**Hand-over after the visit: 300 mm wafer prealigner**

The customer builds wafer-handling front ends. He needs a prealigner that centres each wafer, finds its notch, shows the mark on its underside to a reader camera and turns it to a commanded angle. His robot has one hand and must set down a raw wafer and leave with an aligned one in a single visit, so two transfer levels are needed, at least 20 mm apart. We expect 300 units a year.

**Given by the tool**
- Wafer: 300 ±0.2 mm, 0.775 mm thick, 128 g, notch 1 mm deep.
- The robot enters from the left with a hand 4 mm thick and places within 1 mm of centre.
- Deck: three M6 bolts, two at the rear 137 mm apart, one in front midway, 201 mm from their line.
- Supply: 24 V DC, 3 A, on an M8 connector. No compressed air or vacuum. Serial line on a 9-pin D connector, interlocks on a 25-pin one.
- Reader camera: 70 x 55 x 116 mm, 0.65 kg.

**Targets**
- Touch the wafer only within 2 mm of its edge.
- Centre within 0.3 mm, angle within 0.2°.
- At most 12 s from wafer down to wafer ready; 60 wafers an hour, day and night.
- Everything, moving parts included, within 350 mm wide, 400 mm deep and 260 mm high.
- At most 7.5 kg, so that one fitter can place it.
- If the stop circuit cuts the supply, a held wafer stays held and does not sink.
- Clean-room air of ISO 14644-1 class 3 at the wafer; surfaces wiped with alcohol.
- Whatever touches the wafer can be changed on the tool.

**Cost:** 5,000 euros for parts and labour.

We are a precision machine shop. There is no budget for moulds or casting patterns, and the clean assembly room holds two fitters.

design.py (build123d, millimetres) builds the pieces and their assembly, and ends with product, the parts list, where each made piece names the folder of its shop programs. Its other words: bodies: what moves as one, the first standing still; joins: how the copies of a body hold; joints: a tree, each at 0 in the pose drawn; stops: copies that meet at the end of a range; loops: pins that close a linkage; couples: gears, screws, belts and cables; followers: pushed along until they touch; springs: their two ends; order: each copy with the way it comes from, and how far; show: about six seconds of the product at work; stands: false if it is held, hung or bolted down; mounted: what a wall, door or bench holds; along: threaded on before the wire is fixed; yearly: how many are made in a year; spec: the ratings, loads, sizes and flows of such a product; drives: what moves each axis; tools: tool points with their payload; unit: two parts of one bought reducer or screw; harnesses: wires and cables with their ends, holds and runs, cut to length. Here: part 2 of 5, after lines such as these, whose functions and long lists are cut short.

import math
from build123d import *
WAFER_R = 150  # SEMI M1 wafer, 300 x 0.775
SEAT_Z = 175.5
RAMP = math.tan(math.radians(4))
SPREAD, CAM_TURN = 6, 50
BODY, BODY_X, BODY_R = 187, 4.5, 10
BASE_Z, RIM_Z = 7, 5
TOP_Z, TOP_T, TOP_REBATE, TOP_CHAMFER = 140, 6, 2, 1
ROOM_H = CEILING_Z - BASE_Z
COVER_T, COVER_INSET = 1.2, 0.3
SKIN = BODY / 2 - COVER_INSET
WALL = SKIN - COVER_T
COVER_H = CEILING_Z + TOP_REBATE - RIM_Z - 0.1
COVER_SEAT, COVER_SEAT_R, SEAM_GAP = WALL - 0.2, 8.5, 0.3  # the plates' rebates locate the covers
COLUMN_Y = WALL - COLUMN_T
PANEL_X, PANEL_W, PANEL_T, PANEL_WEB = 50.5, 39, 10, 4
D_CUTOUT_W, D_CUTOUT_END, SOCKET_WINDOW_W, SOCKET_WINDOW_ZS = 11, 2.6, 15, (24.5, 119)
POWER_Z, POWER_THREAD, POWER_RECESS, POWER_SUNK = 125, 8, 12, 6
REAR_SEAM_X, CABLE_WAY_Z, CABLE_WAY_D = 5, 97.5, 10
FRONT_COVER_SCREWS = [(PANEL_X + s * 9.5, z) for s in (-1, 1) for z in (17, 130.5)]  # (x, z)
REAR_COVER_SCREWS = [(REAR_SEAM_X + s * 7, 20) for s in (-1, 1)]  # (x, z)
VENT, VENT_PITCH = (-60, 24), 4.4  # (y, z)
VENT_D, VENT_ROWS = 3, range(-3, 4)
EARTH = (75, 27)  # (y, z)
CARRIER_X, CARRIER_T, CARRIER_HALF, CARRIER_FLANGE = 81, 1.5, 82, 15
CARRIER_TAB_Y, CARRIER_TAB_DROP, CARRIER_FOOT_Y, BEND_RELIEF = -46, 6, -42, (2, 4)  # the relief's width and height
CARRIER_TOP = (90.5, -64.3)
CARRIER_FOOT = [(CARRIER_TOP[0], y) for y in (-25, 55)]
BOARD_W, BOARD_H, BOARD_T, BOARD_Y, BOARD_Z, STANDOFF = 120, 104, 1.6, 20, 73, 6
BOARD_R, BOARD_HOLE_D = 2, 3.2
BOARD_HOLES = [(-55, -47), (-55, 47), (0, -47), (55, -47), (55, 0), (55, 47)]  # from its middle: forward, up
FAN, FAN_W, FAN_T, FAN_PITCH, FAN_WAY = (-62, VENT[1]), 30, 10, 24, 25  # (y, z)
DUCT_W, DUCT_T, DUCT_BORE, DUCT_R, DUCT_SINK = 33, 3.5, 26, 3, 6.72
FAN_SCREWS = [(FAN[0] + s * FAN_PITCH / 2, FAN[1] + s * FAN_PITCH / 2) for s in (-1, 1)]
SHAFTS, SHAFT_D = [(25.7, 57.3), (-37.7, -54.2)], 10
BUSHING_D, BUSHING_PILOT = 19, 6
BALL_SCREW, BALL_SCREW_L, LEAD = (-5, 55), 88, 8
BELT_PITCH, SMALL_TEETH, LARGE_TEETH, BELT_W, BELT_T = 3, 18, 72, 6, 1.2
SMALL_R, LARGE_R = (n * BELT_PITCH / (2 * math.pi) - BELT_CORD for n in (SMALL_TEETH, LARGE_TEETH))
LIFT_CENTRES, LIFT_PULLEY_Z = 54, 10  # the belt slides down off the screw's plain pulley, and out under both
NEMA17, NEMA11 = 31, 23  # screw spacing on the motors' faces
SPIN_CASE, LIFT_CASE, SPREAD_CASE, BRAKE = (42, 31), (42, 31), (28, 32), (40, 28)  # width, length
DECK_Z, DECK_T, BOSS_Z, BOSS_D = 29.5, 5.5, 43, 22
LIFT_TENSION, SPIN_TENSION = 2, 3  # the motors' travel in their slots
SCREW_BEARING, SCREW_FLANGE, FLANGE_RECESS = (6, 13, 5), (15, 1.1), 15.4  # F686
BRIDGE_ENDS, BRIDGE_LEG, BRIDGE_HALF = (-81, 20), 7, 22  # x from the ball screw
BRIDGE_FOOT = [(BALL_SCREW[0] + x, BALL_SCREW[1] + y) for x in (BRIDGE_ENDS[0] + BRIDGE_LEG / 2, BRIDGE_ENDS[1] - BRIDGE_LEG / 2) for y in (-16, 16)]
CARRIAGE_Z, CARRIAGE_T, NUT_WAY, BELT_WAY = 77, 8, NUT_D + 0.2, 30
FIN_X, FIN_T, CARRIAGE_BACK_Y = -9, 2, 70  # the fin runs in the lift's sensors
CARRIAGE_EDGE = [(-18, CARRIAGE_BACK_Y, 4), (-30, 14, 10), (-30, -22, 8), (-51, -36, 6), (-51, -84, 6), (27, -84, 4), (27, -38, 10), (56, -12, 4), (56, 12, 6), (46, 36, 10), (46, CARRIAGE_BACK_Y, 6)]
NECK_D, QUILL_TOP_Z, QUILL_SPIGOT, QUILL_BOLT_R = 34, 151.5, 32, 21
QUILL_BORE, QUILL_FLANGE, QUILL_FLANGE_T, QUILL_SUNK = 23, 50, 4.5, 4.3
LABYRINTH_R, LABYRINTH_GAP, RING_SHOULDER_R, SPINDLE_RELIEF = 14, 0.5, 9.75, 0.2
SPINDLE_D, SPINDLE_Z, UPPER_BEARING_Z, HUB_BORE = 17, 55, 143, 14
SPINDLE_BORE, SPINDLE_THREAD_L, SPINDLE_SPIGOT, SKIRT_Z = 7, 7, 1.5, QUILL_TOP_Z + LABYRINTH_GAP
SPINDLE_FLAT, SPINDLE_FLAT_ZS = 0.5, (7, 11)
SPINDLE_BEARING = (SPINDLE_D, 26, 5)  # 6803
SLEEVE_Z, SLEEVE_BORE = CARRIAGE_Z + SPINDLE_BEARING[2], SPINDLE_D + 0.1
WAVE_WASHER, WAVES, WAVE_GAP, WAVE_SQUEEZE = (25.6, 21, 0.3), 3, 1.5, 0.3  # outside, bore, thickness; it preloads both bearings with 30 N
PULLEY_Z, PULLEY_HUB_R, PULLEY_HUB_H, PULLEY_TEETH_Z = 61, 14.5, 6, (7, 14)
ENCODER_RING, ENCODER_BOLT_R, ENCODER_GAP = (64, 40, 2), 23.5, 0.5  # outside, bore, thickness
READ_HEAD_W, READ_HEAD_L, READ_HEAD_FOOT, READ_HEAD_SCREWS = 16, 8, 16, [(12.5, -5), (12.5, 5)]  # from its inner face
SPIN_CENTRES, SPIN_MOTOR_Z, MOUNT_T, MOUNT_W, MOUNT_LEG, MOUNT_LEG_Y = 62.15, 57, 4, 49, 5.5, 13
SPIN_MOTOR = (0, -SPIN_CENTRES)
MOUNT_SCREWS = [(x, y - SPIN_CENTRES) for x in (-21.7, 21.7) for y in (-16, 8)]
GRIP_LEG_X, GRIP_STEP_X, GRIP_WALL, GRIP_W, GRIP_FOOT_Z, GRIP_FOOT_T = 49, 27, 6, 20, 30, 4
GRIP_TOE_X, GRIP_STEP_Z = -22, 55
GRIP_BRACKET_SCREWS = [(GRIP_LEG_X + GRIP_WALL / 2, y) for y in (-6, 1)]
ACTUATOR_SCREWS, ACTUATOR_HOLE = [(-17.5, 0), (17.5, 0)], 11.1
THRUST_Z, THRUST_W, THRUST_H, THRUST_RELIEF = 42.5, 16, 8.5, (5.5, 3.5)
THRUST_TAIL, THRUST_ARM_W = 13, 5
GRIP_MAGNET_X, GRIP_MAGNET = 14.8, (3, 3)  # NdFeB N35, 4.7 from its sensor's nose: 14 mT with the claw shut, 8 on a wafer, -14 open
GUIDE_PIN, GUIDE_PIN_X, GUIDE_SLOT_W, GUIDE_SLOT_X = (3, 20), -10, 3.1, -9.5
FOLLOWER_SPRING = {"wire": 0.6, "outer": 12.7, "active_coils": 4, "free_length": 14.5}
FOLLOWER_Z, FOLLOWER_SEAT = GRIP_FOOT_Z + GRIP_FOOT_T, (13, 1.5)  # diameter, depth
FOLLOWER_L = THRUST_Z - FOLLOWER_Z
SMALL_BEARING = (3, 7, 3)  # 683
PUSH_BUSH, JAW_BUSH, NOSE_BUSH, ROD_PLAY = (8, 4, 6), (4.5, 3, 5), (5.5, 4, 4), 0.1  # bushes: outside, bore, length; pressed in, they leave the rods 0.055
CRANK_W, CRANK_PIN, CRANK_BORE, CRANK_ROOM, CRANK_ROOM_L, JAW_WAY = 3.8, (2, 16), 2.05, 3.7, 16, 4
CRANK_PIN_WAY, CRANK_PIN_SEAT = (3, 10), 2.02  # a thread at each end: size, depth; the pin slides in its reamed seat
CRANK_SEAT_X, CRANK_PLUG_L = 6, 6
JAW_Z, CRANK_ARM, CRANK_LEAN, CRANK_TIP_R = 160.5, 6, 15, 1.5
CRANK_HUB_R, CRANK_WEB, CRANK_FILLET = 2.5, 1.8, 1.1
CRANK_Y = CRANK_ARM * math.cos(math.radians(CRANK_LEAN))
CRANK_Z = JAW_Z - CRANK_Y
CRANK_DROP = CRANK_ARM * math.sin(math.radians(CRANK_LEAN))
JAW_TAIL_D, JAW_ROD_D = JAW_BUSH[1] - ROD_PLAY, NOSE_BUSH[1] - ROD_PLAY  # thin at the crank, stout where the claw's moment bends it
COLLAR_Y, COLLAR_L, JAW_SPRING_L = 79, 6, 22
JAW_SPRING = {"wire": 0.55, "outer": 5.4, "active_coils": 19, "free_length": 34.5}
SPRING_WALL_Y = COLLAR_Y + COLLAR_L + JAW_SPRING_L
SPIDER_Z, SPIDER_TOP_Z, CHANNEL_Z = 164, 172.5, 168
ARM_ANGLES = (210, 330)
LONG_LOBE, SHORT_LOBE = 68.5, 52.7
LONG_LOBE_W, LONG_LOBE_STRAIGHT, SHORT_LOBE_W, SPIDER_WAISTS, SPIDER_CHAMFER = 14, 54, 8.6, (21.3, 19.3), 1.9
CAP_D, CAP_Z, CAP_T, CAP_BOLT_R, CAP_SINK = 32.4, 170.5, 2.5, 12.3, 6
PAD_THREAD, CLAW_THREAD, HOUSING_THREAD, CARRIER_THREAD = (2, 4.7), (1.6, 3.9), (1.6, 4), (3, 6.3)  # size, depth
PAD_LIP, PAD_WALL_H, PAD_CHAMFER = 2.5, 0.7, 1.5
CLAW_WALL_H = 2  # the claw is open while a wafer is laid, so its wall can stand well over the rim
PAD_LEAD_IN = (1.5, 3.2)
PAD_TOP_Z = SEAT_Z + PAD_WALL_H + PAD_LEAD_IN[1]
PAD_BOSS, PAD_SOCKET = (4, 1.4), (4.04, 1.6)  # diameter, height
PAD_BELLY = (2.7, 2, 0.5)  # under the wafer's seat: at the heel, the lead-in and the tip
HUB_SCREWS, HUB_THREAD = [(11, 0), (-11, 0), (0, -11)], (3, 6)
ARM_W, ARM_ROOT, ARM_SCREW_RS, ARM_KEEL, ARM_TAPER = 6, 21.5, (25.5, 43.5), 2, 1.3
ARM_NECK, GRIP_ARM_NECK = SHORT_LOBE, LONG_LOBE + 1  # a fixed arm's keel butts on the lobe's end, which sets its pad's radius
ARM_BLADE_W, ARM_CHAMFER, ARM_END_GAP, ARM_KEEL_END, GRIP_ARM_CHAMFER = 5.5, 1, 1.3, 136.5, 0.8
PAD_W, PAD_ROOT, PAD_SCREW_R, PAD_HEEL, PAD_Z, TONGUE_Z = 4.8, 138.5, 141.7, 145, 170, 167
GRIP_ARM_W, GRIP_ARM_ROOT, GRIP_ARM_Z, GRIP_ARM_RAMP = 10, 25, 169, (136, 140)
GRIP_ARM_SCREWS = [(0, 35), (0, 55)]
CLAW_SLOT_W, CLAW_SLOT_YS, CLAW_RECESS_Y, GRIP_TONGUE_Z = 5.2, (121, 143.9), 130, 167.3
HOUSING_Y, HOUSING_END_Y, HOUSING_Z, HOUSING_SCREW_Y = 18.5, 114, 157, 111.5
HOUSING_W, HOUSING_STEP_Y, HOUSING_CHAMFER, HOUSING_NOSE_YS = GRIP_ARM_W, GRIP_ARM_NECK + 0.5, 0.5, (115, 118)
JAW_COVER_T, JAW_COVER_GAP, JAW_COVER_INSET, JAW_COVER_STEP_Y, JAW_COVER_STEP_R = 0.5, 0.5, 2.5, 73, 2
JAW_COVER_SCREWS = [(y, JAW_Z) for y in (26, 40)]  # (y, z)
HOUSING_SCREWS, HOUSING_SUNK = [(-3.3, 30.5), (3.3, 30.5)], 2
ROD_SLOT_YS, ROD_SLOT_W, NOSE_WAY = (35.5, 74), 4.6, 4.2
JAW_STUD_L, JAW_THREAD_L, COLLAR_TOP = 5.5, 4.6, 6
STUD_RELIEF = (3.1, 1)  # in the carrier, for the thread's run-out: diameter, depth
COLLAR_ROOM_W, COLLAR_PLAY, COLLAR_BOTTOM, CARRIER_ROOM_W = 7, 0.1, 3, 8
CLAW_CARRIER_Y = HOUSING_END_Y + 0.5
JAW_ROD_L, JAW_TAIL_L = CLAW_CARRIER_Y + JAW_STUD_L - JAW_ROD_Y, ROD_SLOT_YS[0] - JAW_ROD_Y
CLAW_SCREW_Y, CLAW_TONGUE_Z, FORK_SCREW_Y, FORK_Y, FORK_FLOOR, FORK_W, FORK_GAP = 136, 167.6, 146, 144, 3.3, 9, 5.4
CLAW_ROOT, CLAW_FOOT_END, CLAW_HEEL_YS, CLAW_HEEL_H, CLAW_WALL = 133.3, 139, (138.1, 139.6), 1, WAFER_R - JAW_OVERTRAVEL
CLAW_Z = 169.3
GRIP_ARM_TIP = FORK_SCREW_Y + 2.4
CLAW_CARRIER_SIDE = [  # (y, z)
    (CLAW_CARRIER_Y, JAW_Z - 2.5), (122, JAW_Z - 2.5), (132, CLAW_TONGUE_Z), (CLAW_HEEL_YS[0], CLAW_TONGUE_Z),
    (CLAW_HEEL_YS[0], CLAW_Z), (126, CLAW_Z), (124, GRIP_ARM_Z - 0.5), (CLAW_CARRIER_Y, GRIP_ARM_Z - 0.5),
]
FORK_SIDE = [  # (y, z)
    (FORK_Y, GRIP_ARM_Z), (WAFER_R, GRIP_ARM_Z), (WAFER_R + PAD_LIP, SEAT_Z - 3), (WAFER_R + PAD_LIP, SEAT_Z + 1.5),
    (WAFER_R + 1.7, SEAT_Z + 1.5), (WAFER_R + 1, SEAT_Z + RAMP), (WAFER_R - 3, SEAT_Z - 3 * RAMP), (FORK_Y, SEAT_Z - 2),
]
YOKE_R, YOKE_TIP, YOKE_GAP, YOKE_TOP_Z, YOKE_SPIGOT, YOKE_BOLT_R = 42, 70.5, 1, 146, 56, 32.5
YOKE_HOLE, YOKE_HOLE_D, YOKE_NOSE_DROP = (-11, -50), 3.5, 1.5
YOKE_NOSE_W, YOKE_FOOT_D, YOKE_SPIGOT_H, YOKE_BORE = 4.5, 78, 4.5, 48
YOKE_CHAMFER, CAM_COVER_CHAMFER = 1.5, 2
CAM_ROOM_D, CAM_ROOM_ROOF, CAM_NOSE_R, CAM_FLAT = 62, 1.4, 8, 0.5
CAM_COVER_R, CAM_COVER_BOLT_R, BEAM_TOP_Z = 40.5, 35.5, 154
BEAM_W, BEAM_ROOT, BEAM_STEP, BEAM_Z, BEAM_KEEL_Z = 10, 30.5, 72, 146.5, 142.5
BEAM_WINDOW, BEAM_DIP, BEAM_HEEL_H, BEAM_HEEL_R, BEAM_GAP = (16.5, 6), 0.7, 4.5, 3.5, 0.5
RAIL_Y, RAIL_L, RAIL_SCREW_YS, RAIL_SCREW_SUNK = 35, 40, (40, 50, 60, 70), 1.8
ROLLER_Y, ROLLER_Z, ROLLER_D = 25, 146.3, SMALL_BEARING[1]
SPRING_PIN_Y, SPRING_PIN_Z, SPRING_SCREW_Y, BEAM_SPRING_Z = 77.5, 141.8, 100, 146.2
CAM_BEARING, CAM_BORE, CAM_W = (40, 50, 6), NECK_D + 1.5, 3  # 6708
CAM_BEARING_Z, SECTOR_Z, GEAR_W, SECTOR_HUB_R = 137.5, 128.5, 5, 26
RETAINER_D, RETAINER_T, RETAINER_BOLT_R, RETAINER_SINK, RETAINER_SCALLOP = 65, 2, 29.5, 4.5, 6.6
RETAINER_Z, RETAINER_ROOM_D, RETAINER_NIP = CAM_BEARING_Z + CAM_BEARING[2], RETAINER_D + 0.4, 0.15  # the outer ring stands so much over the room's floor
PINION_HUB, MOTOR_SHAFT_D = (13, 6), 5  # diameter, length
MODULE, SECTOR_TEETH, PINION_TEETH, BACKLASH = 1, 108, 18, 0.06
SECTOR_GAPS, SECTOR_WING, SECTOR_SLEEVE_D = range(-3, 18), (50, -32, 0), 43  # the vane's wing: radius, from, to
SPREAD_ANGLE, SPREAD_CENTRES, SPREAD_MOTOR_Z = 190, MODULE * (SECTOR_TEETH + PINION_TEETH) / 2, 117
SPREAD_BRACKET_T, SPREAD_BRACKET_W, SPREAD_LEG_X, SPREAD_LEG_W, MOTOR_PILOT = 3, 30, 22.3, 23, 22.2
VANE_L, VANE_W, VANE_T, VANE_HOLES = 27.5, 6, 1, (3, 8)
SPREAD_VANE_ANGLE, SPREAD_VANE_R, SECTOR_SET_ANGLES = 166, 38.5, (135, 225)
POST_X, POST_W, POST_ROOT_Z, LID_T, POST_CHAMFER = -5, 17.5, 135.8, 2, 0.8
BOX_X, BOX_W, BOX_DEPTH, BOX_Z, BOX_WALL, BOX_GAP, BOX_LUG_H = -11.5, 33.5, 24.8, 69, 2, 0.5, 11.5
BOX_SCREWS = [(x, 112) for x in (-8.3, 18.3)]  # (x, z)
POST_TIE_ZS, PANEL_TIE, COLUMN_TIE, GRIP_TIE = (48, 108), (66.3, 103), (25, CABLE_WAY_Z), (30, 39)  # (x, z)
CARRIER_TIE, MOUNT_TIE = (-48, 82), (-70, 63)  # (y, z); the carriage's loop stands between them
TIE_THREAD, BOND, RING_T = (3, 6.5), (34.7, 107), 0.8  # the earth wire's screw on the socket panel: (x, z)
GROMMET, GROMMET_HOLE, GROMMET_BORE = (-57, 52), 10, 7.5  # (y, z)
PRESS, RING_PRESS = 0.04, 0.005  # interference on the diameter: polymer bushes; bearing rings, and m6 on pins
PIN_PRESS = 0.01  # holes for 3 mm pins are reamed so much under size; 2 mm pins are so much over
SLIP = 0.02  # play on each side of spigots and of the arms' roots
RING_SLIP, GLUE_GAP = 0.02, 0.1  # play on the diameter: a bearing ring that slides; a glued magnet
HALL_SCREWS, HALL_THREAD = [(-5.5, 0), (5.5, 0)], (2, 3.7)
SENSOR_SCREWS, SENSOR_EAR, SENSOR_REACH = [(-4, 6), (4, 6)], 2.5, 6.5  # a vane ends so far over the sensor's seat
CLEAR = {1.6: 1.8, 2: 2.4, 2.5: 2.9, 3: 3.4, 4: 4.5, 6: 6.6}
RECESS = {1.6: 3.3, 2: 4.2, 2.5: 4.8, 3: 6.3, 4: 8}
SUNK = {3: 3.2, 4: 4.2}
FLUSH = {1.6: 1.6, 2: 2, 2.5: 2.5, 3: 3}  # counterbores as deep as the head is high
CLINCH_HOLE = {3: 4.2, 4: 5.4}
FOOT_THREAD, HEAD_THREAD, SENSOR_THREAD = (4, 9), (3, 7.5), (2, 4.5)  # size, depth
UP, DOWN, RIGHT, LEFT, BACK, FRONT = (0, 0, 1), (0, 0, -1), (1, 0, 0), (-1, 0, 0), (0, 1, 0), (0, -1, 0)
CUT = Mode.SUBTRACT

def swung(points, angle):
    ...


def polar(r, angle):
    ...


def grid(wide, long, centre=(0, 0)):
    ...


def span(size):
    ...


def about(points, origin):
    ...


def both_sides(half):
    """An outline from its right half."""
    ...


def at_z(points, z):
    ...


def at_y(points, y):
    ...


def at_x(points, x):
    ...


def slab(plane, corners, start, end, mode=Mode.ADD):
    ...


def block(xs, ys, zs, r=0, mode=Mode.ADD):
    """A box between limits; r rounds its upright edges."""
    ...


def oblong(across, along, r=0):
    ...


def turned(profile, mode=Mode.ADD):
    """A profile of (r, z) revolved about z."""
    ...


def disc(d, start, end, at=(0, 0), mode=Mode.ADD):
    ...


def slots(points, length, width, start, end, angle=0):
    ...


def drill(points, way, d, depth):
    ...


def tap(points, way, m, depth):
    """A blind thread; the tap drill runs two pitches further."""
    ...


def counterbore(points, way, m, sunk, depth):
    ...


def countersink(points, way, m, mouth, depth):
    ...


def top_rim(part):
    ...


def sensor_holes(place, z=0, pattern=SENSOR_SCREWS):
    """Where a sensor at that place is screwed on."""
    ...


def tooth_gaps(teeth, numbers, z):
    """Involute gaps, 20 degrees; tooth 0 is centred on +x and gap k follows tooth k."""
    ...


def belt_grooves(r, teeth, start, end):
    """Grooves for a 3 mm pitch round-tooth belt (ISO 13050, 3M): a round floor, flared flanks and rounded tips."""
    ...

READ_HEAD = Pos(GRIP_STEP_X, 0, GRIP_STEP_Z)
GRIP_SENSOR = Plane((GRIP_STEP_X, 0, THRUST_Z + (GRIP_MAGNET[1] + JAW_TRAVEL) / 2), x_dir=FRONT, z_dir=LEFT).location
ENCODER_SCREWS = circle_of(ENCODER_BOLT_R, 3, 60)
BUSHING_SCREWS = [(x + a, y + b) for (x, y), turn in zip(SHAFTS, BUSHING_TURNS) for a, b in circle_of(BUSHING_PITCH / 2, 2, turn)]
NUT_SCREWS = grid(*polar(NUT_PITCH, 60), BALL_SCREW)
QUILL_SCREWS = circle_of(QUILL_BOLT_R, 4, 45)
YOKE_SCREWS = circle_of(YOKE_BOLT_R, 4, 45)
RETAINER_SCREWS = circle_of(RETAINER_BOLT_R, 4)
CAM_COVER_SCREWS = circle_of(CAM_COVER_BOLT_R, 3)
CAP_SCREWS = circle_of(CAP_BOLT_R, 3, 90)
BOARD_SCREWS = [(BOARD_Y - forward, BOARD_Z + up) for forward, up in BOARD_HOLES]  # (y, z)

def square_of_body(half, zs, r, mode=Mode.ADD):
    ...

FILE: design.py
def cover(side):
    """The sheet on that side (-1 left, 1 right) of the two seams."""
    face, far = (0, RIM_Z), side * BODY
    with BuildPart() as sheet:
        square_of_body(SKIN, (0, COVER_H), BODY_R - COVER_INSET)
        square_of_body(WALL, (0, COVER_H), BODY_R - COVER_INSET - COVER_T, CUT)
        front, rear = PANEL_X + side * SEAM_GAP / 2, REAR_SEAM_X + side * SEAM_GAP / 2
        slab(Plane.XY, [(front, -BODY), (far, -BODY), (far, BODY), (rear, BODY), (rear, 0), (front, 0)], 0, COVER_H, Mode.INTERSECT)
        (low, high), wide, narrow = SOCKET_WINDOW_ZS, SOCKET_WINDOW_W / 2, POWER_RECESS / 2
        window = both_sides([(wide, low, 2), (wide, high, 1), (narrow, high), (narrow, POWER_Z + narrow, 5)])
        slab(Plane.XZ, about(window, (-PANEL_X, RIM_Z)), WALL - 1, SKIN + 1, CUT)
        slab(Plane.XZ, about(oblong((POST_X - SEAM_GAP, POST_X + POST_W + LID_T + SEAM_GAP), (BOX_Z + 4, TOP_Z), 1), face), -SKIN - 1, 1 - WALL, CUT)
        drill(at_y(about(FRONT_COVER_SCREWS, face), -SKIN), BACK, CLEAR[3], COVER_T)
        drill(at_y(about(REAR_COVER_SCREWS + BOX_SCREWS, face), SKIN), FRONT, CLEAR[3], COVER_T)
    return sheet.part


def make_left_cover():
    return cover(-1)


def make_right_cover():
    vents = [(VENT[0] + i * VENT_PITCH, VENT[1] + k * VENT_PITCH) for i in VENT_ROWS for k in VENT_ROWS]
    with BuildPart() as sheet:
        add(cover(1))
        drill(at_x(about(vents, (0, RIM_Z)), BODY_X + SKIN), LEFT, VENT_D, COVER_T)
        drill(at_x(about([EARTH], (0, RIM_Z)), BODY_X + SKIN), LEFT, CLINCH_HOLE[4], COVER_T)
    return sheet.part


def make_board_carrier():
    """A channel of sheet: the board on one face, the fan on the other"""
    t, face = CARRIER_T, (0, BASE_Z)
    section = [(CARRIER_FLANGE, 0), (0, 0, 2 * t), (0, ROOM_H, 2 * t), (CARRIER_FLANGE, ROOM_H), (CARRIER_FLANGE, ROOM_H - t), (t, ROOM_H - t, t), (t, t, t), (CARRIER_FLANGE, t)]
    with BuildPart() as sheet:
        slab(Plane.XZ, section, -CARRIER_HALF, CARRIER_HALF)
        block((0, CARRIER_FLANGE), (CARRIER_TAB_Y, CARRIER_HALF), (ROOM_H - CARRIER_TAB_DROP, ROOM_H), mode=CUT)  # leaves a tab at the top
        block((0, CARRIER_FLANGE), (-CARRIER_HALF, CARRIER_FOOT_Y), (0, BEND_RELIEF[1]), mode=CUT)  # the foot ends beside the fan
        block((0, t), (-CARRIER_HALF, CARRIER_FOOT_Y - BEND_RELIEF[0]), (0.5, BEND_RELIEF[1]))  # the web runs on down behind the fan, past a bend relief
        drill(at_z(about(CARRIER_FOOT, (CARRIER_X, 0)), 0), UP, CLEAR[3], t)
        drill(at_z(about([CARRIER_TOP], (CARRIER_X, 0)), ROOM_H), DOWN, CLINCH_HOLE[4], t)
        drill(at_x(about([*BOARD_SCREWS, *FAN_SCREWS, CARRIER_TIE], face), 0), RIGHT, CLINCH_HOLE[3], t)
        drill(at_x(about([GROMMET], face), 0), RIGHT, GROMMET_HOLE, t)
        drill(at_x(about([FAN], face), 0), RIGHT, FAN_WAY, t)
    return sheet.part


def make_fan_duct():
    """Leads the fan's air up to the vents in the cover; about the fan's axis"""
    with BuildPart() as duct:
        slab(Plane.YZ, oblong(span(DUCT_W), span(DUCT_W), DUCT_R), 0, DUCT_T)
        drill([(0, 0, 0)], RIGHT, DUCT_BORE, DUCT_T)
        countersink(at_x(about(FAN_SCREWS, FAN), DUCT_T), LEFT, 3, DUCT_SINK, DUCT_T)
    return duct.part


def bare_board(wide, high, holes, d):
    with BuildPart() as board:
        block((-wide / 2, wide / 2), (-high / 2, high / 2), (0, BOARD_T), BOARD_R)
        drill(at_z(holes, 0), UP, d, BOARD_T)
    return board.part


def make_control_board():
    """Supplies, controller, host interface and four stepper drivers"""
    return bare_board(BOARD_W, BOARD_H, BOARD_HOLES, BOARD_HOLE_D)


# ======== Lift


def make_lift_bridge():
    """Carries the ball screw's fixed bearings and, in slots, the lift motor; the belt runs under it"""
    (left, right), deck = BRIDGE_ENDS, DECK_Z - BASE_Z
    motor, top = (-LIFT_CENTRES, 0), BOSS_Z - BASE_Z
    with BuildPart() as bridge:
        block(BRIDGE_ENDS, (-BRIDGE_HALF, BRIDGE_HALF), (0, deck + DECK_T))
        block((left + BRIDGE_LEG, right - BRIDGE_LEG), (-BRIDGE_HALF, BRIDGE_HALF), (0, deck), mode=CUT)
        disc(BOSS_D, deck, top)
        disc(SCREW_BEARING[1] - RING_PRESS, deck, top, mode=CUT)
        for z, way in ((deck, UP), (top, DOWN)):
            drill([(0, 0, z)], way, FLANGE_RECESS, SCREW_FLANGE[1])
        slots([motor], MOTOR_PILOT + LIFT_TENSION, MOTOR_PILOT, deck, top)
        slots(grid(NEMA17, NEMA17, motor), CLEAR[3] + LIFT_TENSION, CLEAR[3], deck, top)
        tap(at_z(about(BRIDGE_FOOT, BALL_SCREW), 0), UP, *FOOT_THREAD)
    return bridge.part


def make_carriage():
    """Rides on the two shafts with the quill, the spin motor and the grip actuator"""
    fin = about(both_sides([(FIN_T / 2, CARRIAGE_BACK_Y, 2), (FIN_T / 2, COLUMN_Y - SENSOR_REACH)]), (-FIN_X, 0))
    with BuildPart() as plate:
        slab(Plane.XY, CARRIAGE_EDGE + fin, 0, CARRIAGE_T)
        disc(QUILL_SPIGOT, 0, CARRIAGE_T, mode=CUT)
        counterbore(at_z(QUILL_SCREWS, 0), UP, 3, QUILL_SUNK, CARRIAGE_T)
        drill(at_z(SHAFTS, 0), UP, BUSHING_D, CARRIAGE_T)  # seats for the bushings' pilots
        drill(at_z(BUSHING_SCREWS, 0), UP, 4, CARRIAGE_T)
        drill(at_z([BALL_SCREW], 0), UP, NUT_WAY, CARRIAGE_T)
        drill(at_z(NUT_SCREWS, 0), UP, CLEAR[3], CARRIAGE_T)
        disc(BELT_WAY, 0, CARRIAGE_T, SPIN_MOTOR, CUT)  # the slack belt lifts over the motor's pulley here
        drill(at_z(GRIP_BRACKET_SCREWS, 0), UP, CLEAR[3], CARRIAGE_T)
        slots(MOUNT_SCREWS, CLEAR[3] + SPIN_TENSION, CLEAR[3], 0, CARRIAGE_T, 90)  # the belt is tensioned here
    return plate.part


# ======== Spindle and grip drive


def make_quill():
    """Holds the spindle's bearings and rises through the top plate"""
    top, seat, spigot, neck = QUILL_TOP_Z - CARRIAGE_Z, UPPER_BEARING_Z - CARRIAGE_Z, QUILL_SPIGOT / 2 - SLIP, NECK_D / 2
    bore, wide, flange = (SPINDLE_BEARING[1] - RING_PRESS) / 2, SPINDLE_BEARING[2], CARRIAGE_T + QUILL_FLANGE_T
    sliding = (SPINDLE_BEARING[1] + RING_SLIP) / 2  # the lower ring floats on the wave washer
    with BuildPart() as quill:
        turned([(sliding, 0.4), (sliding + 0.3, 0), (spigot - 0.5, 0), (spigot, 0.5), (spigot, CARRIAGE_T), (QUILL_FLANGE / 2, CARRIAGE_T), (QUILL_FLANGE / 2, flange),
                (neck, flange), (neck, top), (LABYRINTH_R + LABYRINTH_GAP, top), (LABYRINTH_R + LABYRINTH_GAP, seat + wide), (bore + 0.3, seat + wide), (bore, seat + wide - 0.4), (bore, seat),
                (QUILL_BORE / 2, seat), (QUILL_BORE / 2, wide + WAVE_GAP), (sliding, wide + WAVE_GAP)])
        drill(at_z(QUILL_SCREWS, CARRIAGE_T), UP, 3, QUILL_FLANGE_T)
    return quill.part


def make_spindle():
    """Hollow; its head is the neck under the spider and houses the bell crank."""
    r, top, seat, pivot = SPINDLE_D / 2, SPIDER_Z - SPINDLE_Z, UPPER_BEARING_Z - SPINDLE_Z, CRANK_Z - SPINDLE_Z
    skirt, low, spigot = SKIRT_Z - SPINDLE_Z, SLEEVE_Z + 2 - SPINDLE_Z, HUB_BORE / 2 - SLIP
    waist, journal, foot, shoulder = r - SPINDLE_RELIEF, r + RING_PRESS / 2, CARRIAGE_Z - SPINDLE_Z, seat + SPINDLE_BEARING[2]
    with BuildPart() as spindle:
        turned([(0, 0), (r - 0.7, 0), (r, 0.7), (r, foot - 1), (journal, foot), (journal, low), (waist, low + 1), (waist, seat - 3), (journal, seat - 2),
                (journal, shoulder), (RING_SHOULDER_R, shoulder), (RING_SHOULDER_R, shoulder + 1),
                (LABYRINTH_R, shoulder + 1), (LABYRINTH_R, skirt), (NECK_D / 2, skirt), (NECK_D / 2, top), (spigot, top), (spigot, top + SPINDLE_SPIGOT), (0, top + SPINDLE_SPIGOT)])
        disc(SPINDLE_BORE, 0, top + 2, mode=CUT)
        disc(PUSH_BUSH[0], 0, PUSH_BUSH[2] + 1, mode=CUT)  # seats for the push rod's bushes
        disc(PUSH_BUSH[0], seat - 1, top + 2, mode=CUT)
        slots([(0, (CRANK_ROOM_L - PUSH_BUSH[0]) / 2)], CRANK_ROOM_L, JAW_WAY, pivot - CRANK_ROOM, top + 2, 90)  # for the bell crank
        block((-JAW_WAY / 2, JAW_WAY / 2), (0, NECK_D), (JAW_Z - SPINDLE_Z - JAW_WAY / 2, top + 2), mode=CUT)  # for the jaw rod
        for side in (-1, 1):
            tap([(side * NECK_D / 2, CRANK_Y, pivot)], (-side, 0, 0), *CRANK_PIN_WAY)  # two set screws shut the crank pin in
        drill([(CRANK_SEAT_X, CRANK_Y, pivot)], LEFT, CRANK_PIN_SEAT, 2 * CRANK_SEAT_X)
        tap(at_z(HUB_SCREWS, top), DOWN, *HUB_THREAD)
        block((r - SPINDLE_FLAT, r), (-r, r), SPINDLE_FLAT_ZS, mode=CUT)  # flat for the pulley's set screw
    return spindle.part


def make_spindle_sleeve():
    """Stands between the inner rings, so that the locknut's force passes no ball"""
    return tube(2 * RING_SHOULDER_R, SLEEVE_BORE, UPPER_BEARING_Z - SLEEVE_Z)


def make_spindle_pulley():
    """Its nose bears on the lower bearing's inner ring, and a spigot under it centres the encoder's ring"""
    bore, spigot, top, (low, high) = SPINDLE_D / 2 + SLIP, ENCODER_RING[1] / 2 - SLIP, CARRIAGE_Z - PULLEY_Z, PULLEY_TEETH_Z
    with BuildPart() as pulley:
        turned([(bore, 0), (PULLEY_HUB_R, 0), (PULLEY_HUB_R, PULLEY_HUB_H), (spigot, PULLEY_HUB_H), (spigot, low), (LARGE_R, low), (LARGE_R, high),
                (RING_SHOULDER_R, high), (RING_SHOULDER_R, top), (bore, top)])
        belt_grooves(LARGE_R, LARGE_TEETH, low, high)
        drill([(0, 0, PULLEY_HUB_H / 2)], RIGHT, 3, PULLEY_HUB_R)
        drill(at_z(ENCODER_SCREWS, low), UP, 2, high - low)
    return pulley.part


def make_motor_mount():
    """Hangs the spin motor under the carriage"""
    high, half = CARRIAGE_Z - SPIN_MOTOR_Z, MOUNT_W / 2
    with BuildPart() as mount:
        block((-half, half), span(SPIN_CASE[0]), (0, high))
        block((MOUNT_LEG - half, half - MOUNT_LEG), span(SPIN_CASE[0]), (MOUNT_T, high), mode=CUT)
        block((-half, half), (MOUNT_LEG_Y, SPIN_CASE[0] / 2), (MOUNT_T, high), mode=CUT)  # the legs end short of the pulley
        drill(at_x(about([MOUNT_TIE], (SPIN_MOTOR[1], SPIN_MOTOR_Z)), half), LEFT, 3, MOUNT_LEG)
        disc(MOTOR_PILOT, 0, MOUNT_T, mode=CUT)
        drill(at_z(grid(NEMA17, NEMA17), 0), UP, CLEAR[3], MOUNT_T)
        tap(at_z(about(MOUNT_SCREWS, SPIN_MOTOR), high), DOWN, *HEAD_THREAD)
    return mount.part


def make_vane():
    with BuildPart() as vane:
        block((0, VANE_L), span(VANE_W), (0, VANE_T), 1)
        drill([(x, 0, 0) for x in VANE_HOLES], UP, CLEAR[2], VANE_T)
    return vane.part


def make_grip_bracket():
    """Reaches from the carriage round the pulley and holds the actuator under the spindle"""
    own, high, leg, step = Pos(0, 0, -GRIP_FOOT_Z), CARRIAGE_Z - GRIP_FOOT_Z, GRIP_LEG_X, GRIP_STEP_X
    over, under = GRIP_STEP_Z - GRIP_FOOT_Z, GRIP_STEP_Z - GRIP_FOOT_Z - GRIP_WALL
    side = [(GRIP_TOE_X, 0), (step + GRIP_WALL, 0, 3), (step + GRIP_WALL, under, 3.5), (leg + GRIP_WALL, under, 3), (leg + GRIP_WALL, high), (leg, high),
            (leg, over, 3.5), (step, over), (step, GRIP_FOOT_T, 3.5), (GRIP_TOE_X, GRIP_FOOT_T)]
    with BuildPart() as bracket:
        slab(Plane.XZ, side, -GRIP_W / 2, GRIP_W / 2)
        disc(ACTUATOR_HOLE, 0, GRIP_FOOT_T, mode=CUT)
        drill(at_z(ACTUATOR_SCREWS, 0), UP, 3, GRIP_FOOT_T)
        tap(at_z(GRIP_BRACKET_SCREWS, high), DOWN, *HEAD_THREAD)
        tap(at_y(about([GRIP_TIE], (0, GRIP_FOOT_Z)), -GRIP_W / 2), BACK, *TIE_THREAD)
        drill([(GUIDE_PIN_X, 0, 0)], UP, GUIDE_PIN[0] - PIN_PRESS, GRIP_FOOT_T)
        drill(sensor_holes(own * GRIP_SENSOR, 0, HALL_SCREWS), RIGHT, 2, GRIP_WALL + 1)
        drill(sensor_holes(own * READ_HEAD, 0, READ_HEAD_SCREWS), DOWN, 2, GRIP_WALL)
    return bracket.part


def make_thrust_block():
    """Holds the push rod's bearing. The plunger's shoulder lifts it, but it sinks only as far as the claw shuts; z = 0 on that shoulder"""
    side, arm, low = THRUST_W / 2, THRUST_ARM_W / 2, -FOLLOWER_SEAT[1]
    half = [(-THRUST_TAIL, side, 2), (side, side, 2), (side, arm, 2), (GRIP_MAGNET_X + arm, arm, 1)]
    with BuildPart() as cup:
        slab(Plane.XY, half + [(x, -y, *r) for x, y, *r in reversed(half)], low, THRUST_H)
        block((side, GRIP_STEP_X), span(THRUST_W), (GRIP_MAGNET[1], THRUST_H), mode=CUT)
        slots([(-THRUST_TAIL, 0)], 2 * (THRUST_TAIL + GUIDE_SLOT_X) + GUIDE_SLOT_W, GUIDE_SLOT_W, low, THRUST_H)  # the guide pin keeps the magnet before its sensor
        drill([(GRIP_MAGNET_X, 0, 0)], UP, GRIP_MAGNET[0] + GLUE_GAP, GRIP_MAGNET[1])
        drill([(0, 0, low)], UP, *FOLLOWER_SEAT)
        disc(CLEAR[3], 0, THRUST_H, mode=CUT)
        drill([(0, 0, THRUST_H)], DOWN, *THRUST_RELIEF)
        drill([(0, 0, THRUST_H)], DOWN, SMALL_BEARING[1] - RING_PRESS, SMALL_BEARING[2])  # seat for a 683
    return cup.part


def make_follower_spring():
    """Keeps push rod and crank against the jaw rod with 0.5 to 1 N"""
    return coil(FOLLOWER_SPRING, FOLLOWER_L)


def make_push_rod():
    long, spigot = CRANK_Z - CRANK_DROP - CRANK_TIP_R - THRUST_Z - THRUST_H, (SMALL_BEARING[0] + RING_PRESS) / 2
    r, end = (PUSH_BUSH[1] - ROD_PLAY) / 2, -SMALL_BEARING[2]
    with BuildPart() as rod:
        turned([(0, end), (spigot - 0.2, end), (spigot, end + 0.2), (spigot, 0), (r, 0), (r, long - 0.4), (r - 0.4, long), (0, long)])
    return rod.part


def make_bell_crank():
    """Turns the push rod's rise into the jaw rod's outward stroke; pivot and tips run in clean-room grease"""
    with BuildPart() as crank:
        with BuildSketch(Plane.YZ) as side:
            Circle(CRANK_HUB_R)
            with PolarLocations(CRANK_ARM / 2, 2, 90, 180):
                Rectangle(CRANK_ARM, CRANK_WEB)
            with PolarLocations(CRANK_ARM, 2, 90, 180):
                Circle(CRANK_TIP_R)
            fillet([v for v in side.vertices() if len({e.geom_type for e in side.edges() if e.distance_to(v) < 0.001}) > 1], CRANK_FILLET)
            Circle(CRANK_BORE / 2, mode=CUT)
        extrude(amount=CRANK_W / 2, both=True)
    return crank.part

# ======== Chuck


def make_spider():
    thick, floor = SPIDER_TOP_Z - SPIDER_Z, CHANNEL_Z - SPIDER_Z
    upper, lower = swung([(SHORT_LOBE, SHORT_LOBE_W / 2), (SHORT_LOBE, -SHORT_LOBE_W / 2)], ARM_ANGLES[1])
    flank = LONG_LOBE_W / 2
    with BuildPart() as spider:
        with BuildSketch():
            with BuildLine():
                Polyline((0, LONG_LOBE), (flank, LONG_LOBE), (flank, LONG_LOBE_STRAIGHT))
                ThreePointArc((flank, LONG_LOBE_STRAIGHT), polar(SPIDER_WAISTS[0], 30), upper)
                Line(upper, lower)
                mirror(about=Plane.YZ)
                ThreePointArc(lower, (0, -SPIDER_WAISTS[1]), (-lower[0], lower[1]))
            make_face()
        extrude(amount=thick)
        chamfer([e for e in top_rim(spider) if e.geom_type == GeomType.CIRCLE or abs(abs(e.center().X) - flank) < 0.01], SPIDER_CHAMFER)
        disc(CAP_D + 0.2, CAP_Z - SPIDER_Z, thick, mode=CUT)
        disc(HUB_BORE, 0, thick, mode=CUT)
        slots([(0, GRIP_ARM_ROOT + LONG_LOBE / 2)], LONG_LOBE, GRIP_ARM_W, floor, thick, 90)
        for angle in ARM_ANGLES:
            slots([polar(ARM_ROOT - ARM_END_GAP + SHORT_LOBE / 2, angle)], SHORT_LOBE, ARM_W, floor, thick, angle)
            drill(at_z([polar(r, angle) for r in ARM_SCREW_RS], 0), UP, 2.5, floor)
        drill(at_z(GRIP_ARM_SCREWS + CAP_SCREWS, 0), UP, 3, thick)
        counterbore(at_z(HUB_SCREWS, CAP_Z - SPIDER_Z), DOWN, 3, SUNK[3], thick)
        counterbore(at_z(HOUSING_SCREWS, floor), DOWN, HOUSING_THREAD[0], HOUSING_SUNK, floor)  # under the grip arm
    return spider.part


def make_hub_cap():
    with BuildPart() as cap:
        disc(CAP_D, 0, CAP_T)
        chamfer(top_rim(cap), 0.4)
        countersink(at_z(CAP_SCREWS, CAP_T), DOWN, 3, CAP_SINK, CAP_T)
    return cap.part


def make_fixed_arm():
    """Along x; z = 0 on the floor of the spider's channel."""
    top, half, out = SPIDER_TOP_Z - CHANNEL_Z, ARM_W / 2 - SLIP, ARM_NECK
    pad, tongue = PAD_Z - CHANNEL_Z, TONGUE_Z - CHANNEL_Z
    side = [(out, -ARM_KEEL), (ARM_KEEL_END, -ARM_KEEL), (ARM_KEEL_END + (tongue + ARM_KEEL) / math.tan(math.radians(30)), tongue),
            (PAD_HEEL, tongue), (PAD_HEEL, pad), (PAD_ROOT, pad), (PAD_ROOT, top - ARM_TAPER), (out, top)]
    with BuildPart() as arm:
        slab(Plane.XZ, side, *span(ARM_BLADE_W))
        chamfer([e for e in arm.edges() if e.length > 50 and e.center().Z > 0], ARM_CHAMFER)
        slab(Plane.XY, [(ARM_ROOT, -half, 2.9), (out, -half), (out, half), (ARM_ROOT, half, 2.9)], 0, top)
        counterbore([(r, 0, top) for r in ARM_SCREW_RS], DOWN, 2.5, FLUSH[2.5], top)
        drill([(PAD_SCREW_R, 0, tongue)], UP, CLEAR[PAD_THREAD[0]], top)
        drill([(PAD_SCREW_R, 0, pad)], DOWN, *PAD_SOCKET)
    return arm.part


def make_grip_arm():
    """Along y; z = 0 on the floor of the spider's channel."""
    top, half, under = SPIDER_TOP_Z - CHANNEL_Z, GRIP_ARM_W / 2 - SLIP, GRIP_ARM_Z - CHANNEL_Z
    out, tongue = GRIP_ARM_NECK, GRIP_TONGUE_Z - CHANNEL_Z
    side = [(out, under), *zip(GRIP_ARM_RAMP, (under, tongue)), (GRIP_ARM_TIP, tongue), (GRIP_ARM_TIP, under), (FORK_Y, under), (FORK_Y, top), (out, top)]
    with BuildPart() as arm:
        slab(Plane.YZ, side, -half, half)
        chamfer(top_rim(arm).filter_by(Axis.Y), GRIP_ARM_CHAMFER)
        slab(Plane.XY, both_sides([(half, GRIP_ARM_ROOT + 0.1, 4.9), (half, out)]), 0, top)
        slab(Plane.XY, both_sides([(CLAW_SLOT_W / 2, CLAW_SLOT_YS[0], 2.55), (CLAW_SLOT_W / 2, CLAW_SLOT_YS[1], 1.5)]), tongue, top, CUT)
        block(span(CLAW_SLOT_W), (CLAW_RECESS_Y, FORK_Y), (under, top), mode=CUT)
        counterbore(at_z(GRIP_ARM_SCREWS, top), DOWN, 3, FLUSH[3], top)
        counterbore([(0, HOUSING_SCREW_Y, top)], DOWN, 1.6, FLUSH[1.6], top)
        drill([(0, FORK_SCREW_Y, tongue)], UP, CLEAR[CLAW_THREAD[0]], top)
    return arm.part


def pad_ramp(root, wall):
    """The ends of a pad's ramp as (radius, z), from the wall down."""
    return [(r, SEAT_Z - RAMP * (WAFER_R - r)) for r in (wall, root + PAD_CHAMFER)]


def pad_side(root, heel, wall, foot, wall_h):
    """A rim pad's side as (radius, z): the foot from root to heel, the lip with its lead-in and wall, and the ramp."""
    tip, mouth, ramp = wall + PAD_LIP, wall + PAD_LEAD_IN[0], pad_ramp(root, wall)
    belly = [(r, SEAT_Z - drop) for r, drop in zip((heel, mouth, tip), PAD_BELLY)]
    return [(root, foot), (heel, foot), *belly, (tip, PAD_TOP_Z), (mouth, PAD_TOP_Z), (wall, SEAT_Z + wall_h), *ramp, (root, ramp[1][1] - PAD_CHAMFER)]


def make_rim_pad():
    """Along x, about its screw."""
    with BuildPart() as pad:
        slab(Plane.XZ, about(pad_side(PAD_ROOT, PAD_HEEL, WAFER_R, PAD_Z, PAD_WALL_H), (PAD_SCREW_R, PAD_Z)), *span(PAD_W))
        disc(PAD_BOSS[0], -PAD_BOSS[1], 0)  # locates the pad in the arm and lengthens its thread
        tap([(0, 0, -PAD_BOSS[1])], UP, *PAD_THREAD)
    return pad.part


def make_claw():
    """The moving pad, along y, about its screw."""
    own, heel = (CLAW_SCREW_Y, CLAW_Z), oblong(CLAW_HEEL_YS, (CLAW_Z - CLAW_HEEL_H, SEAT_Z - PAD_BELLY[1]))
    with BuildPart() as claw:
        slab(Plane.YZ, about(pad_side(CLAW_ROOT, CLAW_FOOT_END, CLAW_WALL, CLAW_Z, CLAW_WALL_H), own), *span(PAD_W))
        slab(Plane.YZ, about(heel, own), *span(PAD_W))  # a heel over the carrier's end keeps it straight
        tap([(0, 0, 0)], UP, *CLAW_THREAD)
    return claw.part


def make_rest_fork():
    """The wafer lies on its two cheeks while the claw moves between them; along y, about its screw."""
    own = (FORK_SCREW_Y, GRIP_ARM_Z)
    way = oblong((FORK_Y, WAFER_R + PAD_LIP), (GRIP_ARM_Z + FORK_FLOOR, PAD_TOP_Z))
    with BuildPart() as fork:
        slab(Plane.YZ, about(FORK_SIDE, own), *span(FORK_W))
        slab(Plane.YZ, about(way, own), *span(FORK_GAP), CUT)
        disc(CLAW_THREAD[0], 0, FORK_FLOOR, mode=CUT)  # tapped through
    return fork.part


def make_jaw_housing():
    """The trough under the grip arm that guides the jaw rod and holds its spring; z = 0 at its underside."""
    low, high, axis = SPIDER_Z - HOUSING_Z, GRIP_ARM_Z - HOUSING_Z, JAW_Z - HOUSING_Z
    side = [(HOUSING_Y, 0), *zip(HOUSING_NOSE_YS, (0, high)), (HOUSING_STEP_Y, high), (HOUSING_STEP_Y, low), (HOUSING_Y, low)]
    with BuildPart() as housing:
        slab(Plane.YZ, side, *span(HOUSING_W))
        chamfer(housing.edges().filter_by(Axis.Y).group_by(Axis.Z)[0], HOUSING_CHAMFER)  # room for the cover's bends
        drill(at_x(about(JAW_COVER_SCREWS, (0, HOUSING_Z)), -HOUSING_W / 2), RIGHT, 2, HOUSING_W)
        tap(at_z(HOUSING_SCREWS, low), DOWN, *HOUSING_THREAD)
        slots([(0, sum(ROD_SLOT_YS) / 2)], ROD_SLOT_YS[1] - ROD_SLOT_YS[0] + ROD_SLOT_W, ROD_SLOT_W, axis - ROD_SLOT_W / 2, high, 90)
        block(span(COLLAR_ROOM_W), (COLLAR_Y, SPRING_WALL_Y), (0, high), 1.5, CUT)  # the cover closes it from below
        block(span(CARRIER_ROOM_W), (HOUSING_END_Y, CLAW_SCREW_Y), (0, high), 1.5, CUT)
        drill([(0, HOUSING_Y, axis)], BACK, CLEAR[3], ROD_SLOT_YS[0] - HOUSING_Y)
        drill([(0, HOUSING_END_Y, axis)], FRONT, NOSE_WAY, HOUSING_END_Y - ROD_SLOT_YS[1])
        drill([(0, HOUSING_END_Y, axis)], FRONT, NOSE_BUSH[0], NOSE_BUSH[2])  # seats for the bushes
        drill([(0, HOUSING_Y, axis)], BACK, JAW_BUSH[0], JAW_BUSH[2])
        tap([(0, HOUSING_SCREW_Y, high)], DOWN, *HOUSING_THREAD)
    return housing.part


def make_jaw_cover():
    """A channel of sheet round the jaw housing; z = 0 on the housing's underside."""
    t, half, start = JAW_COVER_T, HOUSING_W / 2, HOUSING_Y + JAW_COVER_INSET
    low, high = (z - JAW_COVER_GAP - HOUSING_Z for z in (SPIDER_Z, GRIP_ARM_Z))
    chin, nose = (y - JAW_COVER_INSET for y in HOUSING_NOSE_YS)
    section = both_sides([(half, 0, t), (half, high), (half + t, high), (half + t, -t, 2 * t)])
    side = [(start, -t), (chin, -t), (chin, t), (nose, high, t), (JAW_COVER_STEP_Y, high, JAW_COVER_STEP_R), (JAW_COVER_STEP_Y, low, t), (start, low, t)]
    with BuildPart() as sheet:
        slab(Plane.XZ, section, -nose, -start)
        slab(Plane.YZ, side, -HOUSING_W, HOUSING_W, Mode.INTERSECT)
        drill(at_x(about(JAW_COVER_SCREWS, (0, HOUSING_Z)), -half - t), RIGHT, CLEAR[2], HOUSING_W + 2 * t)
    return sheet.part


def make_jaw_rod():
    """Along z from the end that the bell crank pushes; its M3 stud draws the carrier against its shoulder with 400 N (0.25 N m)"""
    tail, r, shoulder = JAW_TAIL_D / 2, JAW_ROD_D / 2, JAW_ROD_L - JAW_STUD_L
    with BuildPart() as rod:
        turned([(0, 0), (tail - 0.2, 0), (tail, 0.2), (tail, JAW_TAIL_L), (r, JAW_TAIL_L + r - tail), (r, shoulder),
                (1.5, shoulder), (1.5, JAW_ROD_L - 0.4), (1.1, JAW_ROD_L), (0, JAW_ROD_L)])
    return rod.part


def make_jaw_collar():
    """Takes the spring, stops the empty jaw and keeps the rod from turning; about the rod's axis"""
    with BuildPart() as collar:
        block(span(COLLAR_ROOM_W - COLLAR_PLAY), (0, COLLAR_L), (-COLLAR_BOTTOM, COLLAR_TOP), 1.6)
        drill([(0, 0, 0)], BACK, NOSE_BUSH[1], COLLAR_L)
        drill([(0, COLLAR_L / 2, COLLAR_TOP)], DOWN, 3, 2 * COLLAR_TOP)
    return collar.part


def make_claw_carrier():
    """Rises from the jaw rod's end through the arm's slot; about the rod's axis."""
    with BuildPart() as carrier:
        slab(Plane.YZ, about(CLAW_CARRIER_SIDE, (CLAW_CARRIER_Y, JAW_Z)), *span(PAD_W))
        tap([(0, 0, 0)], BACK, *CARRIER_THREAD)
        drill([(0, 0, 0)], BACK, *STUD_RELIEF)
        drill([(0, CLAW_SCREW_Y - CLAW_CARRIER_Y, CLAW_Z - JAW_Z)], DOWN, CLEAR[CLAW_THREAD[0]], CLAW_Z - CLAW_TONGUE_Z)
    return carrier.part


def tube(outer, bore, long):
    with BuildPart() as part:
        disc(outer, 0, long)
        disc(bore, 0, long, mode=CUT)
    return part.part


def coil(spring, long):
    return tube(spring["outer"], spring["outer"] - 2 * spring["wire"], long)


def make_jaw_spring():
    """Gives 4.9 N, of which the follower spring leaves 4.2 N at the wafer"""
    return coil(JAW_SPRING, JAW_SPRING_L)


# ======== Buffer


def make_yoke():
    """Carries the beams' rails and the cam's bearing; z = 0 on the top plate."""
    top, tip = YOKE_TOP_Z - TOP_Z, (BEAM_W / 2, YOKE_TIP)
    touch = polar(YOKE_R, math.degrees(math.atan2(tip[1], tip[0]) - math.acos(YOKE_R / math.hypot(*tip))))
    with BuildPart() as yoke:
        with BuildSketch(Plane.XY.offset(YOKE_GAP)):
            with BuildLine():
                Polyline((0, YOKE_TIP), tip, touch)
                mirror(about=Plane.XZ)
                ThreePointArc(touch, (YOKE_R, 0), (touch[0], -touch[1]))
                mirror(about=Plane.YZ)
            make_face()
        extrude(amount=top - YOKE_GAP, dir=UP)
        chamfer([e for e in top_rim(yoke) if e.length > 2 * BEAM_W], YOKE_CHAMFER)
        block(span(YOKE_NOSE_W), (-RAIL_Y - RAIL_L, RAIL_Y + RAIL_L), (YOKE_GAP, top))  # noses under the beams
        block(span(YOKE_NOSE_W), (-SPRING_PIN_Y - 2.5, SPRING_PIN_Y + 2.5), (YOKE_GAP, top - YOKE_NOSE_DROP), 2)
        disc(YOKE_FOOT_D, 0, YOKE_GAP)  # foot and spigot
        disc(YOKE_SPIGOT - 2 * SLIP, -YOKE_SPIGOT_H, 0)
        disc(YOKE_BORE, -YOKE_SPIGOT_H, top, mode=CUT)
        disc(CAM_BEARING[1] - RING_PRESS, CAM_BEARING_Z - TOP_Z, top, mode=CUT)  # seat for a 6708
        disc(RETAINER_ROOM_D, RETAINER_Z - RETAINER_NIP - TOP_Z, top, mode=CUT)  # room for its retainer
        drill(at_z(RETAINER_SCREWS, 0), UP, 2, top)
        counterbore(at_z(YOKE_SCREWS, top), DOWN, 3, SUNK[3], top)
        drill(at_z(CAM_COVER_SCREWS, 0), UP, 3, top)
        drill(at_z([YOKE_HOLE], 0), UP, YOKE_HOLE_D, top)
        counterbore([(0, s * y, YOKE_GAP) for y in RAIL_SCREW_YS for s in (-1, 1)], UP, 1.6, RAIL_SCREW_SUNK, top)
        drill([(0, s * RAIL_SCREW_YS[0], 0) for s in (-1, 1)], UP, RECESS[1.6], YOKE_GAP)
        drill([(0, s * SPRING_PIN_Y, 0) for s in (-1, 1)], UP, 2, top)
    return yoke.part


def make_bearing_retainer():
    """Clamps the cam bearing's outer ring on the yoke's shoulder, warm or cold; its scallops clear the yoke's screws"""
    with BuildPart() as ring:
        add(tube(RETAINER_D, YOKE_BORE, RETAINER_T))
        drill(at_z(YOKE_SCREWS, 0), UP, RETAINER_SCALLOP, RETAINER_T)
        countersink(at_z(RETAINER_SCREWS, RETAINER_T), DOWN, 2, RETAINER_SINK, RETAINER_T)
    return ring.part


def make_cam_cover():
    high = BEAM_TOP_Z - YOKE_TOP_Z
    with BuildPart() as lid:
        disc(2 * CAM_COVER_R, 0, high)
        chamfer(top_rim(lid), CAM_COVER_CHAMFER)
        disc(CAM_ROOM_D, 0, high - CAM_ROOM_ROOF, mode=CUT)
        disc(NECK_D + 1, 0, high, mode=CUT)
        for angle in (0, 180):
            slab(Plane.XY, swung(oblong(span(BEAM_W + 2 * BEAM_GAP), (BEAM_ROOT - 2 * BEAM_GAP, YOKE_TIP), 1), angle), 0, high, CUT)
        counterbore(at_z(CAM_COVER_SCREWS, high), DOWN, 3, SUNK[3], high)
    return lid.part


def make_cam_ring():
    """A sleeve round the quill; its two flats let the beams shut and its two rounds spread them"""
    flat, seat, face = ROLLER_Y - ROLLER_D / 2, CAM_BEARING_Z - SECTOR_Z, ROLLER_Z - SECTOR_Z
    r, shoulder = CAM_BEARING[0] / 2, seat + CAM_BEARING[2]
    with BuildPart() as cam:
        with BuildSketch(Plane.XY.offset(face)) as lobes:
            Circle(flat + SPREAD)
            Rectangle(4 * flat, 2 * flat, mode=Mode.INTERSECT)
            fillet([v for v in lobes.vertices() if abs(v.Y) > 1], CAM_NOSE_R)
        extrude(amount=CAM_W)
        turned([(0, 0), (r - 0.5, 0), (r - 0.02, 0.5), (r - 0.02, seat - 1), (r + RING_PRESS / 2, seat), (r + RING_PRESS / 2, shoulder), (r + 1.3, shoulder), (r + 1.3, face), (0, face)])
        disc(CAM_BORE, 0, face + CAM_W, mode=CUT)
        for angle in SECTOR_SET_ANGLES:
            slab(Plane.XY, swung(oblong((r - CAM_FLAT, r + 1), span(r)), SPREAD_ANGLE + angle), 0, GEAR_W, CUT)  # flats for the set screws
    return cam.part


def make_sector_gear():
    """Tooth 0, on +x, meets the pinion when the buffer is shut"""
    step, tip_r = 360 / SECTOR_TEETH, MODULE * (SECTOR_TEETH / 2 + 1)
    with BuildPart() as sector:
        with BuildSketch():
            for r, first, last in ((tip_r, (SECTOR_GAPS[0] + 0.5) * step, (SECTOR_GAPS[-1] + 0.5) * step), SECTOR_WING):
                with BuildLine():
                    CenterArc((0, 0), r, first, last - first)
                    Polyline(polar(r, first), (0, 0), polar(r, last))
                make_face()
            Circle(SECTOR_HUB_R)
        extrude(amount=GEAR_W, dir=UP)
        extrude(tooth_gaps(SECTOR_TEETH, SECTOR_GAPS, 0), GEAR_W, dir=UP, mode=CUT)
        disc(SECTOR_SLEEVE_D, 0, CAM_BEARING_Z - SECTOR_Z)  # bears on the bearing's inner ring
        disc(CAM_BEARING[0], 0, CAM_BEARING_Z - SECTOR_Z, mode=CUT)
        for angle in SECTOR_SET_ANGLES:
            drill([(0, 0, GEAR_W / 2)], (*polar(1, angle), 0), 3, SECTOR_HUB_R + 1)
        drill(at_z([polar(SPREAD_VANE_R + r, SPREAD_VANE_ANGLE - SPREAD_ANGLE) for r in VANE_HOLES], 0), UP, 2, GEAR_W)
    return sector.part


def make_pinion():
    with BuildPart() as pinion:
        disc(MODULE * (PINION_TEETH + 2), 0, GEAR_W)
        extrude(tooth_gaps(PINION_TEETH, range(PINION_TEETH), 0), GEAR_W, dir=UP, mode=CUT)
        disc(PINION_HUB[0], -PINION_HUB[1], 0)
        disc(MOTOR_SHAFT_D, -PINION_HUB[1], GEAR_W, mode=CUT)
        drill([(0, 0, -PINION_HUB[1] / 2)], RIGHT, 3, PINION_HUB[0])
    return pinion.part
